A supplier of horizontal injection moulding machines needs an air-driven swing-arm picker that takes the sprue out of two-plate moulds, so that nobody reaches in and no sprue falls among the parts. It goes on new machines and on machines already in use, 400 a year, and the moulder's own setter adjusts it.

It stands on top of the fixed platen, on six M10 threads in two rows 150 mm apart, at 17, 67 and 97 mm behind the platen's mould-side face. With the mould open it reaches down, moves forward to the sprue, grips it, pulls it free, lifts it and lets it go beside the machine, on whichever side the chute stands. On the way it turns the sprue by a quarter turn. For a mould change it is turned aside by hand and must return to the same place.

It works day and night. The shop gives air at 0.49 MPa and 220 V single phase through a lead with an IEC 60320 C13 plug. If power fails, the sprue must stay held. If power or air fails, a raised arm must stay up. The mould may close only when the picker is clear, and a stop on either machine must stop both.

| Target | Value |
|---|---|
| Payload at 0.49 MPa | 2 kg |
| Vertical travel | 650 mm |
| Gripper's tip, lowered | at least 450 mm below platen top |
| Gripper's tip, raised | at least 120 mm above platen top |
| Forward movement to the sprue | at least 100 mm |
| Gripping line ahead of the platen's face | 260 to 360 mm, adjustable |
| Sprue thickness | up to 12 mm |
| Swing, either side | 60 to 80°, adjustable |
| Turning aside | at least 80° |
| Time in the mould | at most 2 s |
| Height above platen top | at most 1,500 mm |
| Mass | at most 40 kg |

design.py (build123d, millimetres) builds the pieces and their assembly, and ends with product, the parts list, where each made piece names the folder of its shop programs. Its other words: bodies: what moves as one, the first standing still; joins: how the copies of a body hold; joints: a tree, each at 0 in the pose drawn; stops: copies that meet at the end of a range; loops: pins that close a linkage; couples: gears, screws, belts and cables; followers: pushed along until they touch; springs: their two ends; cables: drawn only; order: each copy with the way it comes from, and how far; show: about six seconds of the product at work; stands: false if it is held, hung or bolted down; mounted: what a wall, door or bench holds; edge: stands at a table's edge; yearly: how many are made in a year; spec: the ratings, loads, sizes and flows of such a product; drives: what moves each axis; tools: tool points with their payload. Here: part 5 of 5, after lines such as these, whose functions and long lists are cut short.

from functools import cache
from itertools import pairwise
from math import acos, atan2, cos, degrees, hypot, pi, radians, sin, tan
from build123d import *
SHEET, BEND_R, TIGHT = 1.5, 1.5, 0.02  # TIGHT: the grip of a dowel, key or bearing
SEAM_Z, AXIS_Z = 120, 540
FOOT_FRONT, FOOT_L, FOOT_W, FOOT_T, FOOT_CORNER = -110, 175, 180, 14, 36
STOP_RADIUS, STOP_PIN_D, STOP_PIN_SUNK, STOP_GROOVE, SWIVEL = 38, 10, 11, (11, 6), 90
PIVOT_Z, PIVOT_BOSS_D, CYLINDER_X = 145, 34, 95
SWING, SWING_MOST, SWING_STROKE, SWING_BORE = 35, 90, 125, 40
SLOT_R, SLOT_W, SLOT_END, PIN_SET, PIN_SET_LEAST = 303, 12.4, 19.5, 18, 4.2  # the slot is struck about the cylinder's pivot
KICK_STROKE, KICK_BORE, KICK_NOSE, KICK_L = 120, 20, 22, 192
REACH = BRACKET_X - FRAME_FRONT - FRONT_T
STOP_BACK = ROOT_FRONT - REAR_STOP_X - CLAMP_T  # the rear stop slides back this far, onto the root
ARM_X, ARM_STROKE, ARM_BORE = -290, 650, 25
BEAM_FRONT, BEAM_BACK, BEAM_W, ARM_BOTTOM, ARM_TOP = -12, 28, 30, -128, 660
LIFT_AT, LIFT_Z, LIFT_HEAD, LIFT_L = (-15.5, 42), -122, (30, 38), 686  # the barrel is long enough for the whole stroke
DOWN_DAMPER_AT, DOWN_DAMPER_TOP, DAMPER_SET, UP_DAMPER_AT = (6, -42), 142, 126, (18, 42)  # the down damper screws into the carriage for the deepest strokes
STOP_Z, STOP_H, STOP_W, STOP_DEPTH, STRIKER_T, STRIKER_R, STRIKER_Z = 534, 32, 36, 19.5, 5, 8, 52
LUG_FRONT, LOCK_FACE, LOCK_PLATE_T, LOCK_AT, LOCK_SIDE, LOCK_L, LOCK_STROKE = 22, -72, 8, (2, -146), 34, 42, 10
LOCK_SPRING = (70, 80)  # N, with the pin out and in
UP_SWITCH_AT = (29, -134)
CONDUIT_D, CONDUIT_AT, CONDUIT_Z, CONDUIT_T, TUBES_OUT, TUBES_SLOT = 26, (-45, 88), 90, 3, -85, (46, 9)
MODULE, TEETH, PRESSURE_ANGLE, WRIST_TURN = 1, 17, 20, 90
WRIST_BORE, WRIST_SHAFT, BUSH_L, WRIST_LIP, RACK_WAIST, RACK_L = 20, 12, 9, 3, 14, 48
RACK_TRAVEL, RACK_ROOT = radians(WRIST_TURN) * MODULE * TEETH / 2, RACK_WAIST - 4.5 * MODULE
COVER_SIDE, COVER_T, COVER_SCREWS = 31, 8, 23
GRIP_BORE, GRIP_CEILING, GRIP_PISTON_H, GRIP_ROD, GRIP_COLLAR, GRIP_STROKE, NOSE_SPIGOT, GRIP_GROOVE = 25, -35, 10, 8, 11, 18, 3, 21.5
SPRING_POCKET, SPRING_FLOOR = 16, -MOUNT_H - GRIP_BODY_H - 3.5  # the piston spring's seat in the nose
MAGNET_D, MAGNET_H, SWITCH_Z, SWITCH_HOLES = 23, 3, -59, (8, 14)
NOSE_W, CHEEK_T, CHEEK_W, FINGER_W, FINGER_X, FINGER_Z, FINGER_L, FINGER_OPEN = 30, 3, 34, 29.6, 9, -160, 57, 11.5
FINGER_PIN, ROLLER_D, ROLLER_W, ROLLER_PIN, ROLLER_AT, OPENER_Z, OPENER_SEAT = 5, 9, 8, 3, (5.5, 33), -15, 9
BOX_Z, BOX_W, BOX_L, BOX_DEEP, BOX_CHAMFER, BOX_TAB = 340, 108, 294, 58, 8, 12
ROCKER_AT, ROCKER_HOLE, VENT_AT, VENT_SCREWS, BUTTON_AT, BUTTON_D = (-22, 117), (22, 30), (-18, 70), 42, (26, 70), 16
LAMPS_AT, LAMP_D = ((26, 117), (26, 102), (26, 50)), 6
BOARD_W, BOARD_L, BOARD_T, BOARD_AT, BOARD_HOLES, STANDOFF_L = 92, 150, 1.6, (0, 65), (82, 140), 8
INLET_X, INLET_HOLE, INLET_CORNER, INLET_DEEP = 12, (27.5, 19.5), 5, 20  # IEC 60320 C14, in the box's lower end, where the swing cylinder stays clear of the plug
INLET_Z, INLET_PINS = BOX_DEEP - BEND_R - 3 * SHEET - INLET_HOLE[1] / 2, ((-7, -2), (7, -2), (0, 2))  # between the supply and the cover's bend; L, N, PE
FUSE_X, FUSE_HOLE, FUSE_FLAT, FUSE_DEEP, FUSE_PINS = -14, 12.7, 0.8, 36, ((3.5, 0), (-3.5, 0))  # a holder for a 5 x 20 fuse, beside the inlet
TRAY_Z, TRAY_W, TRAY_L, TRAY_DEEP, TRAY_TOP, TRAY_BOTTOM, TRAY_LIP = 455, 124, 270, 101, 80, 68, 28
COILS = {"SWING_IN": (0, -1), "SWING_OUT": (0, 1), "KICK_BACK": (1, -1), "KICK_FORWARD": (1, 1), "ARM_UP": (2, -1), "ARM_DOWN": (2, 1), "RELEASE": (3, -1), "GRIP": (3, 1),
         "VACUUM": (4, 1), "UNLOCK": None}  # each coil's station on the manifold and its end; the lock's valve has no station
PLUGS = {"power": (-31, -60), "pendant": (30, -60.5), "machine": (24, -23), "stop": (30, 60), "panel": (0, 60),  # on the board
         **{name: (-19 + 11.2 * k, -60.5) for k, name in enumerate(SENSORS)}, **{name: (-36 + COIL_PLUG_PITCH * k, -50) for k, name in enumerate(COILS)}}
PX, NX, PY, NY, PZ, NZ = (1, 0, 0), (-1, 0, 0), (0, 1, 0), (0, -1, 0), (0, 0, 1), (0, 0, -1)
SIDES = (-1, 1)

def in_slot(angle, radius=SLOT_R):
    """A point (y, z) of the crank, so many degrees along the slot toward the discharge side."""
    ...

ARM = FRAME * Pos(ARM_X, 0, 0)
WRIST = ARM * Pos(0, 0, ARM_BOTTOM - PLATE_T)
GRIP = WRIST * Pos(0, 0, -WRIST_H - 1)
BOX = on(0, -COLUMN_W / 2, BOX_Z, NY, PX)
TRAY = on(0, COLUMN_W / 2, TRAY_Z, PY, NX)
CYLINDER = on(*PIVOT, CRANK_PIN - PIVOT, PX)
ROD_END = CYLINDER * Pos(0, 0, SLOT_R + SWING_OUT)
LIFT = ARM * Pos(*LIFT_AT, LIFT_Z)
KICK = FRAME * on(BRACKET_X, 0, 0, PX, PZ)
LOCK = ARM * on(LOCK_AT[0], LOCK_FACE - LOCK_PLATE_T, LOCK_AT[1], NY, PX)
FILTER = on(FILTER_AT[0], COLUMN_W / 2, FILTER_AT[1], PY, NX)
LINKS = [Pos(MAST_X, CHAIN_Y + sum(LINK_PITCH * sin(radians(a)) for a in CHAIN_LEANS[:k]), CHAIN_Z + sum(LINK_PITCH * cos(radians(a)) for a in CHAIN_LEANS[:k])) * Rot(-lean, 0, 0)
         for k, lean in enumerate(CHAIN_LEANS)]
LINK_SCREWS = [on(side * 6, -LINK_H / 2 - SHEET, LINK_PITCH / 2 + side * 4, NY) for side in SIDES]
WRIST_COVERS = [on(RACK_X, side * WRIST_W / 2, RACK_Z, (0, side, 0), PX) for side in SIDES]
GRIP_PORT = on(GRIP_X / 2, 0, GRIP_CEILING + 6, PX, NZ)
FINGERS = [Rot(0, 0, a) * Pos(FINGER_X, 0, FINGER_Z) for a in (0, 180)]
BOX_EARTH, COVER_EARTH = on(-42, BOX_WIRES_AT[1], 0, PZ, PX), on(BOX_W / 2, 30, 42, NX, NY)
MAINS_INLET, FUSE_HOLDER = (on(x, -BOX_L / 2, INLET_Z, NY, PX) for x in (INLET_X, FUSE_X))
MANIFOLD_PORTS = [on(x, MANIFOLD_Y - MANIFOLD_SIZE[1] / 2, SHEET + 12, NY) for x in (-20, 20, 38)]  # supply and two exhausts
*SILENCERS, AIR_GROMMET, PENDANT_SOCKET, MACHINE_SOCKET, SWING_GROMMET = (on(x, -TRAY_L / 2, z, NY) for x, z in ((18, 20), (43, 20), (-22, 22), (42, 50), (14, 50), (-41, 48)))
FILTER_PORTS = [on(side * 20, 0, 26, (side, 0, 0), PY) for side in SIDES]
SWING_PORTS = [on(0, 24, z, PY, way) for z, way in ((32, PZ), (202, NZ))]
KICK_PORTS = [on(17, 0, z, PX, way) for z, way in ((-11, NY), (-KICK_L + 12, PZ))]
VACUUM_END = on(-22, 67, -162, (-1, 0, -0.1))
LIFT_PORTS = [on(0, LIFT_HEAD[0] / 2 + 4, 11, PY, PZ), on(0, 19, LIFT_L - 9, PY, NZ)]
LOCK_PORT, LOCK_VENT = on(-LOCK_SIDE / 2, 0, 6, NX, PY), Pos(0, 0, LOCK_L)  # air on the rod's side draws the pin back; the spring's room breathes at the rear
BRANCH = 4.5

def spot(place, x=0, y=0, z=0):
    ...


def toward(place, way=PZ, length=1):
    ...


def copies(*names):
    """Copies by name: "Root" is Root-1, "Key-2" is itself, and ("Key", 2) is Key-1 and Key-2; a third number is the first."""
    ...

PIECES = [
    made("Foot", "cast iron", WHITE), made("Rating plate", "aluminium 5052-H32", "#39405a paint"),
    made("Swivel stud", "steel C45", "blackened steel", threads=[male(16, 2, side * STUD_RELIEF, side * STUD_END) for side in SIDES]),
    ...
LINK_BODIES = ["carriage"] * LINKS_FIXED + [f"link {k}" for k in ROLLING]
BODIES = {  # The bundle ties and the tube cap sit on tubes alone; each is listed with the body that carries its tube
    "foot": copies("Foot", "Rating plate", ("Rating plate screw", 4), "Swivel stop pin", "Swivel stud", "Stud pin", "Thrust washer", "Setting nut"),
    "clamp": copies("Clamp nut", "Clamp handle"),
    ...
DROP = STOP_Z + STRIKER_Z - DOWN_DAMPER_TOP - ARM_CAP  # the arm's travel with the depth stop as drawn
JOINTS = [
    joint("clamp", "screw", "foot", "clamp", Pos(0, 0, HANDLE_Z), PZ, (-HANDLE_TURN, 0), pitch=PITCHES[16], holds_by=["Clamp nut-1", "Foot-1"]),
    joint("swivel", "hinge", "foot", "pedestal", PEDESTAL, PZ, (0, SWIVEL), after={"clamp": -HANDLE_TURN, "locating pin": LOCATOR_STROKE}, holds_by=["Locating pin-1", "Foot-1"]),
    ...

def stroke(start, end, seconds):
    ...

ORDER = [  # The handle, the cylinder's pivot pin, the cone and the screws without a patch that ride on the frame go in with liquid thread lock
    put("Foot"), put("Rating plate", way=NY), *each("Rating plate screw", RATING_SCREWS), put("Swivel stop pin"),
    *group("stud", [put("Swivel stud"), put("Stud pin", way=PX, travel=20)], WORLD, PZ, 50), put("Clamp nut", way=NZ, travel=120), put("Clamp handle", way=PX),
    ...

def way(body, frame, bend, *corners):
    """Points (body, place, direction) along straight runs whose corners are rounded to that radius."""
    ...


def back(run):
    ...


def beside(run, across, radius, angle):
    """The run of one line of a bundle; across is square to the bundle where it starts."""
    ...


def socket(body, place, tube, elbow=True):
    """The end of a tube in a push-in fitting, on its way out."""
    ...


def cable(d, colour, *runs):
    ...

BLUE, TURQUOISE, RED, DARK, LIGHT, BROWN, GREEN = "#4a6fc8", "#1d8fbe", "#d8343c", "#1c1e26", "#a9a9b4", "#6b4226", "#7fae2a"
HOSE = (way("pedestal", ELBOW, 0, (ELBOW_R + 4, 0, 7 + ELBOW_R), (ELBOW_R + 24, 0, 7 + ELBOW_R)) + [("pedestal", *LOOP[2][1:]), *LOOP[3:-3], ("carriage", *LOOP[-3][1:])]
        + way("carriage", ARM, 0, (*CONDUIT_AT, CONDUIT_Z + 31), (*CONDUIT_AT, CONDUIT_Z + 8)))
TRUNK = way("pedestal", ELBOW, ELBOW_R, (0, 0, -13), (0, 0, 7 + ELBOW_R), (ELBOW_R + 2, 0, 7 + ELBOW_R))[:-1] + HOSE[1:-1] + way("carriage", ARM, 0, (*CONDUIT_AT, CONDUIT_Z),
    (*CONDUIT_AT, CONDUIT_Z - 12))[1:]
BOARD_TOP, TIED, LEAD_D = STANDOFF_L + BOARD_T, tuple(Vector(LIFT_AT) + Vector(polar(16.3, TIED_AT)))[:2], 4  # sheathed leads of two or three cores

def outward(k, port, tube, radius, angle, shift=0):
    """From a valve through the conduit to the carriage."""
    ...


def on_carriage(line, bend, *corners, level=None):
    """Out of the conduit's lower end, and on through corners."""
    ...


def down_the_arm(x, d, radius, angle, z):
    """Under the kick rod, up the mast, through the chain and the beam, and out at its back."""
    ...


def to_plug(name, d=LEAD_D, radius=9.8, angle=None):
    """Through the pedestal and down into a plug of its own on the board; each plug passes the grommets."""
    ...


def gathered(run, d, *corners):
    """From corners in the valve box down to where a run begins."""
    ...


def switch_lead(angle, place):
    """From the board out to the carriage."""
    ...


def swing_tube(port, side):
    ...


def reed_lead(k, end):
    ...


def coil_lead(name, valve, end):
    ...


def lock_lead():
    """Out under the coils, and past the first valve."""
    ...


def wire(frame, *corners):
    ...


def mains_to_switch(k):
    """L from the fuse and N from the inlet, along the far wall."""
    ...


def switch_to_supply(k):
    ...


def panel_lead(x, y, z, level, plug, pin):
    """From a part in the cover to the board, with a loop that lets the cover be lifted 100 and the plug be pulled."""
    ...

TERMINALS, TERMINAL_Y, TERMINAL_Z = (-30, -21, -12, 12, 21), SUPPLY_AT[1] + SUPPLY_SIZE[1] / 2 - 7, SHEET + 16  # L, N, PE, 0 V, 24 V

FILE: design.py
INLET_TABS = [(MAINS_INLET * Pos(x, y, -INLET_DEEP - 5)).position for x, y in INLET_PINS]
FUSE_TABS = [(FUSE_HOLDER * Pos(x, y, -FUSE_DEEP - 5)).position for x, y in FUSE_PINS]  # from the inlet, to the switch
PLUG_END, CRIMPS = 15 - TRAY_L / 2, [tuple((p * Pos(12, 0, SHEET + 3)).position) for p in (BOX_EARTH, COVER_EARTH)]
(EARTH_X, EARTH_Y, CRIMP_Z), (COVER_X, _, COVER_Z) = CRIMPS

# Rails: 220 V stays inside the control box, from the inlet through the 1 A fuse and the two-pole switch to the supply; earth goes to a stud each on cover and chassis,
# and to the supply. The toothed washer under a chassis screw earths the pedestal.
# 24 V 1.5 A from the supply to the board, where a step-down converter makes 5 V 0.1 A of it.
# The coils' 24 V runs in one chain through the stop button ("stop" plug), the pendant's stop ("pendant") and the moulding machine's stop and gate contacts ("machine").
# When it opens, the swing, kick and arm valves spring to their closed centres: each cylinder is cut off from the air and stays where it is, and the gripper keeps its load.
# The lock's valve drops with them and vents the drop lock, whose pin then holds the raised arm.
# Ten valve coils (two each for swing and wrist, kick, arm and grip; one each for the tool and the lock), 0.1 A each at most: a transistor, a plug and a lead each.
# Swing in and out (reeds), arm up (inductive) and sprue held (magnetic): an input, a plug and a lead each. Buzzer and three lamps: by the "panel" plug.
# To the moulding machine, by its plug and socket: the mould-open input, and fused 24 V contacts for the picker's stop, the ejector and closing the mould.
# The mould closes only through two relays in series, both read back: the controller's, and one that the arm-up or swing-out switch itself pulls in.
# The pendant: 24 V, serial lines and its stop button, by its plug and socket.
# The red tube is capped at the wrist: it feeds the optional vacuum generator or nipper.
# Air, 0.49 MPa: filter regulator to manifold, whose exhausts are piped to silencers under the box. The drop lock takes the manifold's supply through its own valve,
# which the controller opens only after it has put air under the arm's piston. If the air fails, the pin is fully out
# at 0.25 MPa, seal friction counted, while the raised arm with 2 kg and the damper's spring on it sinks only below 0.2.
CABLES = [
    cable(CONDUIT_D, DARK, HOSE),
    cable(8, BLUE, socket("pedestal", FILTER * FILTER_PORTS[1], 8),
          way("pedestal", TRAY, 26, (5.5, -200, 26), (5.5, -182, 26), (-22, -156, 22), (-22, -110, 22), (-20, -80, 13.5), (-20, -42, 13.5))),
    *(cable(8, DARK, socket("pedestal", TRAY * port, 8, False), back(way("pedestal", TRAY * silencer, 0, (0, 0, -5), (0, 0, -18)))) for port, silencer in zip(MANIFOLD_PORTS[1:], SILENCERS)),
    cable(6, BLUE, swing_tube(0, 1), way("swing barrel", CYLINDER, 0, (-4, 50, 95), (-2, 42, 80))[:1], back(socket("swing barrel", CYLINDER * SWING_PORTS[0], 6))),
    cable(6, DARK, swing_tube(1, -1), way("swing barrel", CYLINDER, 0, (-12, 80, 120), (-10, 70, 120))[:1], back(socket("swing barrel", CYLINDER * SWING_PORTS[1], 6))),
    cable(4, DARK, on_carriage(outward(1, 0, 4, 7.9, 30), 13, (-80, 104, 60), (-100, 104, 60)), way("kick bracket", KICK, 0, (50, -84, -70), (44, -70, -70))[:1],
          way("kick bracket", KICK, 0, (25.5, -30, -11), (25.5, -20, -11))[:1],
          back(socket("kick bracket", KICK * KICK_PORTS[0], 4))),
    cable(4, BLUE, on_carriage(outward(1, 1, 4, 7.9, 90), 13, (-79, 64, 52), (-79, 64, -112), (-79, 44, -112)),  # it hangs in a loop that opens with the kick
          way("kick bracket", KICK, 14, (-112, -42, 19), (-112, -24, 19), (42, -24, 19), (42, -4, -14), (15, 0, -44), (15, 0, -143), (25.5, 0, -156), (25.5, 0, -165))[1:-1],
          back(socket("kick bracket", KICK * KICK_PORTS[1], 4))),
    cable(6, TURQUOISE, on_carriage(outward(2, 1, 6, 3.5, 0), 17, (*TIED, 56), (*TIED, 490), (LIFT_AT[0], 70.5, 520), (LIFT_AT[0], 70.5, 534))[:-1],
          back(socket("carriage", LIFT * LIFT_PORTS[1], 6))),
    cable(6, DARK, on_carriage(outward(2, 0, 6, 3.5, 120), 19, (-66, 66, 34), (-66, 62, -42), (LIFT_AT[0], 70.5, -56), (LIFT_AT[0], 70.5, -94), level=62)[:-1],
          back(socket("carriage", LIFT * LIFT_PORTS[0], 6))),
    cable(4, BLUE, way("pedestal", TRAY, 13, (0, 70, 13.5), (0, 85, 13.5), (17, 110, 49), (17, 120, 49))[:-1],
          on_carriage(beside(TRUNK, PX, 7.9, 150), 18, (-60, 58, 30), (-60, 46, -70), (-62, -40, -56), (-62, -86, -146), (-32, -86, -146), level=62)[:-1],
          back(socket("carriage", LOCK * LOCK_PORT, 4, False))),
    *(cable(4, colour, outward(0, port, 4, 7.9, angle, BRANCH), down_the_arm(x, 4, 5.2, turn, z),
            way("arm", ARM, 14, (BEAM_BACK + 10, side, z), (62, 20 * side, z - 2), (62, 49.5 * side, -160.5), (34, 49.5 * side, -160.5))[1:-1],
            back(socket("arm", WRIST * WRIST_COVERS[port] * Pos(0, 0, COVER_T), 4)))
      for colour, port, side, angle, x, turn, z in ((DARK, 0, -1, 210, -9.4, 180, -100), (BLUE, 1, 1, 275, -5.2, 90, -95))),
    cable(6, RED, outward(4, 0, 6, 3.5, 240), down_the_arm(0, 6, 0, 0, -88), way("arm", ARM, 19, (BEAM_BACK + 8, 0, -88), (70, 16, -88), (64, 67, -140), (14, 67, -158))[1:-1],
          way("arm", ARM * VACUUM_END, 0, (0, 0, -14), (0, 0, -1))),
    cable(4, BLUE, outward(3, 0, 4, 7.9, 325), down_the_arm(5.2, 4, 5.2, 270, -81), way("arm", ARM, 16, (BEAM_BACK + 8, 0, -81), (68, -4, -81), (44, 0, -165))[1:],
          way("gripper", GRIP, 13, (39, 22, -48), (39, 22, -74), (23.5, 0, -74), (23.5, 0, -48))[1:-1], back(socket("gripper", GRIP * GRIP_PORT, 4))),
    cable(LEAD_D, DARK, switch_lead(60, 3), down_the_arm(9.4, LEAD_D, 5.2, 0, -75), way("arm", ARM, 16, (BEAM_BACK + 8, 0, -75), (75, 4, -75), (48, 6, -165))[1:],
          way("gripper", GRIP, 13, (33, 30, -50), (33, 30, -100), (0, 24, -100), (0, 21.2, SWITCH_Z - 20))[1:]),
    cable(LEAD_D, LIGHT, switch_lead(180, 2), way("carriage", ARM, 14, (-58, 74, 50), (-56, 66, 30), (-20, 62, 30), (46, 60, 30), (46, -92, 30), (46, -107, 30), (46, -107, -60),
        (UP_SWITCH_AT[0], -128, -105), (UP_SWITCH_AT[0], -128, UP_SWITCH_AT[1]),
                                             (UP_SWITCH_AT[0], -106, UP_SWITCH_AT[1]))),
    *(cable(LEAD_D, DARK, reed_lead(k, end)) for k, end in enumerate((1, -1))),
    *(cable(LEAD_D, DARK, coil_lead(name, *place) if place else lock_lead()) for name, place in COILS.items()),
    *(cable(d, LIGHT, gathered(to_plug(name, d, radius, angle), d, (place.position.X, PLUG_END, place.position.Z), (place.position.X, PLUG_END + 12, place.position.Z)))
      for name, place, d, radius, angle in (("pendant", PENDANT_SOCKET, 4.5, 3.5, 180), ("machine", MACHINE_SOCKET, 6, 2.5, 0))),
    *(cable(2.2, colour, run(k)) for run in (mains_to_switch, switch_to_supply) for k, colour in enumerate((BROWN, BLUE))),
    cable(2.2, BROWN, wire(BOX, INLET_TABS[0], (INLET_TABS[0].X, -92, INLET_TABS[0].Z), (FUSE_TABS[0].X, -92, INLET_Z), FUSE_TABS[0])),
    cable(2.2, GREEN, wire(BOX, INLET_TABS[2], (INLET_X, -100, INLET_TABS[2].Z), (COVER_X, -100, INLET_TABS[2].Z), (COVER_X, 8, COVER_Z), CRIMPS[1])),
    cable(2.2, GREEN, wire(BOX, CRIMPS[0], (EARTH_X + 10, EARTH_Y, CRIMP_Z), (EARTH_X + 10, EARTH_Y, 36), (TERMINALS[2], TERMINAL_Y, 36), (TERMINALS[2], TERMINAL_Y, TERMINAL_Z))),
    cable(2.2, GREEN, wire(BOX, CRIMPS[0], (EARTH_X + 8, EARTH_Y, CRIMP_Z), (EARTH_X + 4, EARTH_Y, 42), (EARTH_X + 4, -76, 42), (44, -76, 42), (46, 0, COVER_Z),
                           (COVER_X, 8, COVER_Z), CRIMPS[1])),  # with the slack to lay the cover aside
    *(cable(2.2, colour, wire(BOX, (x, TERMINAL_Y, TERMINAL_Z), (x, TERMINAL_Y, 50), (u, BOARD_AT[1] + PLUGS["power"][1], 50), (u, BOARD_AT[1] + PLUGS["power"][1], BOARD_TOP + 1)))
      for colour, x, u in ((DARK, TERMINALS[3], PLUGS["power"][0] + 2), (RED, TERMINALS[4], PLUGS["power"][0] - 2))),
    *(cable(1.6, RED, panel_lead(BUTTON_AT[0] + 4 * side, BUTTON_AT[1], BOX_DEEP - 26, 25, "stop", 1.25 * side)) for side in SIDES),
    *(cable(1.4, colour, panel_lead(x + 1.2 * side, y, z, 29, "panel", 5 * k + 1.25 * side - 7.5))
      for k, (x, y, z) in enumerate([(*VENT_AT, BOX_DEEP - SHEET - 18), *((*at, BOX_DEEP - 16) for at in LAMPS_AT)]) for side, colour in zip(SIDES, (RED, DARK))),
]

AIR, SEALS, GRIP_SPRING = 0.49, 0.9, 40  # MPa; the share that a cylinder's seals leave; N against the gripper's piston when it is shut
SWUNG_PIN = (Rot(-SWING_MOST, 0, 0) * Pos(0, *in_slot(PIN_SET_LEAST))).position
SWING_LEVER = -SWUNG_PIN.Y * (AXIS_Z - PIVOT_Z) / hypot(SWUNG_PIN.Y, SWUNG_PIN.Z + AXIS_Z - PIVOT_Z) / 1000  # m, at 90 degrees


def drive(name, by, speed, bore, rod=0, spring=0, lever=1):
    """Rated: the weaker way, less friction."""
    push, pull = (AIR * pi * (bore**2 - d**2) / 4 for d in (0, rod))
    return {"joint": name, "by": copies(*by), "rated": round((SEALS * pull - spring) * lever), "peak": round(((pull if spring else push) - spring) * lever), "speed": speed}


product = {
    "name": "Swing-arm pneumatic sprue picker, 650 mm",
    "yearly": 400,
    "pieces": {name: words for piece in PIECES for name, words in piece.items()},
    "bodies": BODIES,
    "joins": [
        ["Swivel stop pin-1", "Foot-1", "press"], ["Stud pin-1", "Swivel stud-1", "press"], ["Pull ring-1", "Locating pin-1", "linked"], ["Slot bush-1", "Arm beam-1", "press"],
        *([f"Bearing inner ring-{k}", "Swing shaft-1", "press"] for k in (1, 2)), *([f"Key-{k}", "Swing shaft-1", "press"] for k in (1, 2)),
        ["Root-1", "Swing shaft-1", "clamp"], ["Crank-1", "Swing shaft-1", "clamp"], ["Piston magnet-1", "Grip piston-1", "glue"], *([name, "Rack-1", "press"] for name in copies(("Wrist piston", 2))),
        *([name, "Wrist housing-1", "press"] for name in copies("Wrist bush", "Top bush", ("Wrist dowel", 2))),
        *([f"Roller pin-{k}", f"Finger-{k}", "press"] for k in (1, 2)),
        *([f"Switch band-{k}", name, "tie"] for k in (1, 2) for name in ("Swing barrel-1", f"Reed switch-{k}")),  # a band is drawn tight by its own screw
        *([name, "Kick barrel-1", "tie"] for name in copies(("Kick cable tie", 2))), *([name, "Arm barrel-1", "tie"] for name in copies(("Arm cable tie", 3))),
        *([name, "Valve tray-1", "press"] for name in copies(("Clinch nut", 4))),
        *([name, "Chassis-1", "press"] for name in copies("Clinch nut-7", "Earth stud-1", ("Standoff", 4))),
        *([name, "Box cover-1", "press"] for name in copies(("Clinch nut", 6, 5), "Earth stud-2")),
        *([name, "Box cover-1", "snap"] for name in copies("Power switch", ("Lamp", 3), "Mains inlet", "Fuse holder")),
    ],
    "joints": JOINTS,
    "loops": [{"between": ["swing rod", "crank pin"], "at": spot(ROD_END), "axis": PX},
              *({"between": [LINK_BODIES[-1], "arm"], "at": spot(ARM * LINKS[-1] * p), "axis": toward(ARM, PY)} for p in LINK_SCREWS)],

    "couples": [{"follows": "wrist", "drive": "wrist piston", "ratio": WRIST_TURN / RACK_TRAVEL, "between": ["Pinion shaft-1", "Rack-1"]}],
    "followers": [
        {"joint": "rear finger", "between": ["Roller-1", "Grip cone-1"], "toward": -1}, {"joint": "front finger", "between": ["Roller-2", "Grip cone-1"], "toward": -1},
        {"joint": "front damper", "between": ["Kick damper plunger-1", "Guide plate-1"], "toward": 1},
        {"joint": "rear damper", "between": ["Kick damper plunger-2", "Rear stop-1"], "toward": 1},
        {"joint": "up damper", "between": ["Arm damper cap-1", "End plate-1"], "toward": 1}, {"joint": "down damper", "between": ["Arm damper cap-2", "Striker-1"], "toward": 1},
    ],
    "stops": [
        {"joint": "swivel", "at": 0, "between": ["Swivel stop pin-1", "Pedestal-1"]}, {"joint": "swivel", "at": SWIVEL, "between": ["Swivel stop pin-1", "Pedestal-1"]},
        {"joint": "grip", "at": GRIP_STROKE, "between": ["Grip piston-1", "Gripper nose-1"]}, {"joint": "reach setting", "at": REACH, "between": ["Kick bracket-1", "Front plate-1"]},
        {"joint": "stop setting", "at": -STOP_BACK, "between": ["Rear stop-1", "Root-1"]},
    ],
    "springs": [
        {"copy": "Piston spring-1", "from": ["gripper", spot(GRIP, z=SPRING_FLOOR)], "to": ["grip piston", spot(GRIP, z=GRIP_CEILING - GRIP_PISTON_H - MAGNET_H)]},
        {"copy": "Finger spring-1", "from": ["front finger", spot(GRIP, -OPENER_SEAT - 1, 0, FINGER_Z + OPENER_Z)],
         "to": ["rear finger", spot(GRIP, OPENER_SEAT + 1, 0, FINGER_Z + OPENER_Z)]},
    ],
    "drives": [
        # The swing's torque is that at 90 degrees, where the load is greatest. At home, where the arm hangs plumb, the pull gives 14 N m with the pin near the middle
        # and 59 as drawn
        drive("swing", ("Swing barrel", "Swing rod"), 130, SWING_BORE, 14, lever=SWING_LEVER),
        drive("kick", ("Kick barrel", "Kick rod"), 500, KICK_BORE, 8), drive("arm", ("Arm barrel", "Arm rod"), 1300, ARM_BORE, 10),
        drive("drop lock", ("Lock cylinder", "Lock pin"), 100, 20, 10, LOCK_SPRING[1]),  # air from the lock's valve frees it, and its own spring sets it
        drive("wrist piston", ("Wrist housing", "Wrist piston"), 45, WRIST_BORE),  # 1.2 N m and 300 degrees a second at the wrist, on the swing's valve
        drive("grip", ("Gripper body", "Grip piston"), 180, GRIP_BORE, spring=GRIP_SPRING),
    ],
    "tools": [{"on": "Gripper nose-1", "at": spot(GRIP, z=FINGER_Z - FINGER_L + 12), "payload_kg": 2}],
    "order": ORDER,
    "show": [
        {"move": {"reach setting": KICK_STROKE, "kick": KICK_STROKE}, "seconds": 0.5},
        {"move": {"swing": 0.1 - SWING, "swing setting": 0, "wrist piston": RACK_TRAVEL, "drop lock": LOCK_STROKE}, "seconds": 0.6},
        *stroke(0, DROP, 0.6), {"move": {"kick": 0}, "seconds": 0.4}, {"move": {"grip": GRIP_STROKE - 2}, "seconds": 0.2}, {"move": {"kick": KICK_STROKE}, "seconds": 0.4},
        *stroke(DROP, 0, 0.6), {"move": {"swing": 15, "swing setting": 0, "wrist piston": 0}, "seconds": 0.7},
        *stroke(0, DROP, 0.6), {"move": {"grip": 0}, "seconds": 0.3}, *stroke(DROP, 0, 0.6),
        {"move": {"swing": 0.1 - SWING, "swing setting": 0, "wrist piston": RACK_TRAVEL}, "seconds": 0.7},
    ],
    "cables": CABLES,
    "stands": False,
    "mounted": ["Foot-1"],
    "edge": [-1, 0, 2 - FOOT_FRONT],  # it stands on the platen's top edge, and the arm reaches down into the open mould
    "spec": {
        "grams": 32000, "volts": 220, "watts": 35,
        "loads": [{"joint": "clamp", "newtons": 250}, {"on": "Striker-1", "newtons": 610, "way": toward(ARM), "at": spot(ARM, *DOWN_DAMPER_AT, STOP_Z + STRIKER_Z)},
                  {"on": "Finger-1", "newtons": 195, "way": PX, "at": spot(GRIP * FINGERS[0] * Rot(0, -FINGER_OPEN, 0), -FINGER_X, 8, 12 - FINGER_L)},
                  *({"in": name, "bar": 8} for name in copies("Gripper body", "Wrist housing"))],
        "flows": [{"of": "air", "bar": 8, "in": spot(GRIP * GRIP_PORT, z=-7), "out": spot(GRIP, z=GRIP_CEILING + 1), "bore": 2.5},
                  {"of": "air", "bar": 8, "in": spot(WRIST * WRIST_COVERS[0], z=2), "out": spot(WRIST * WRIST_COVERS[0], z=-8), "bore": 2.5}],
    },
}
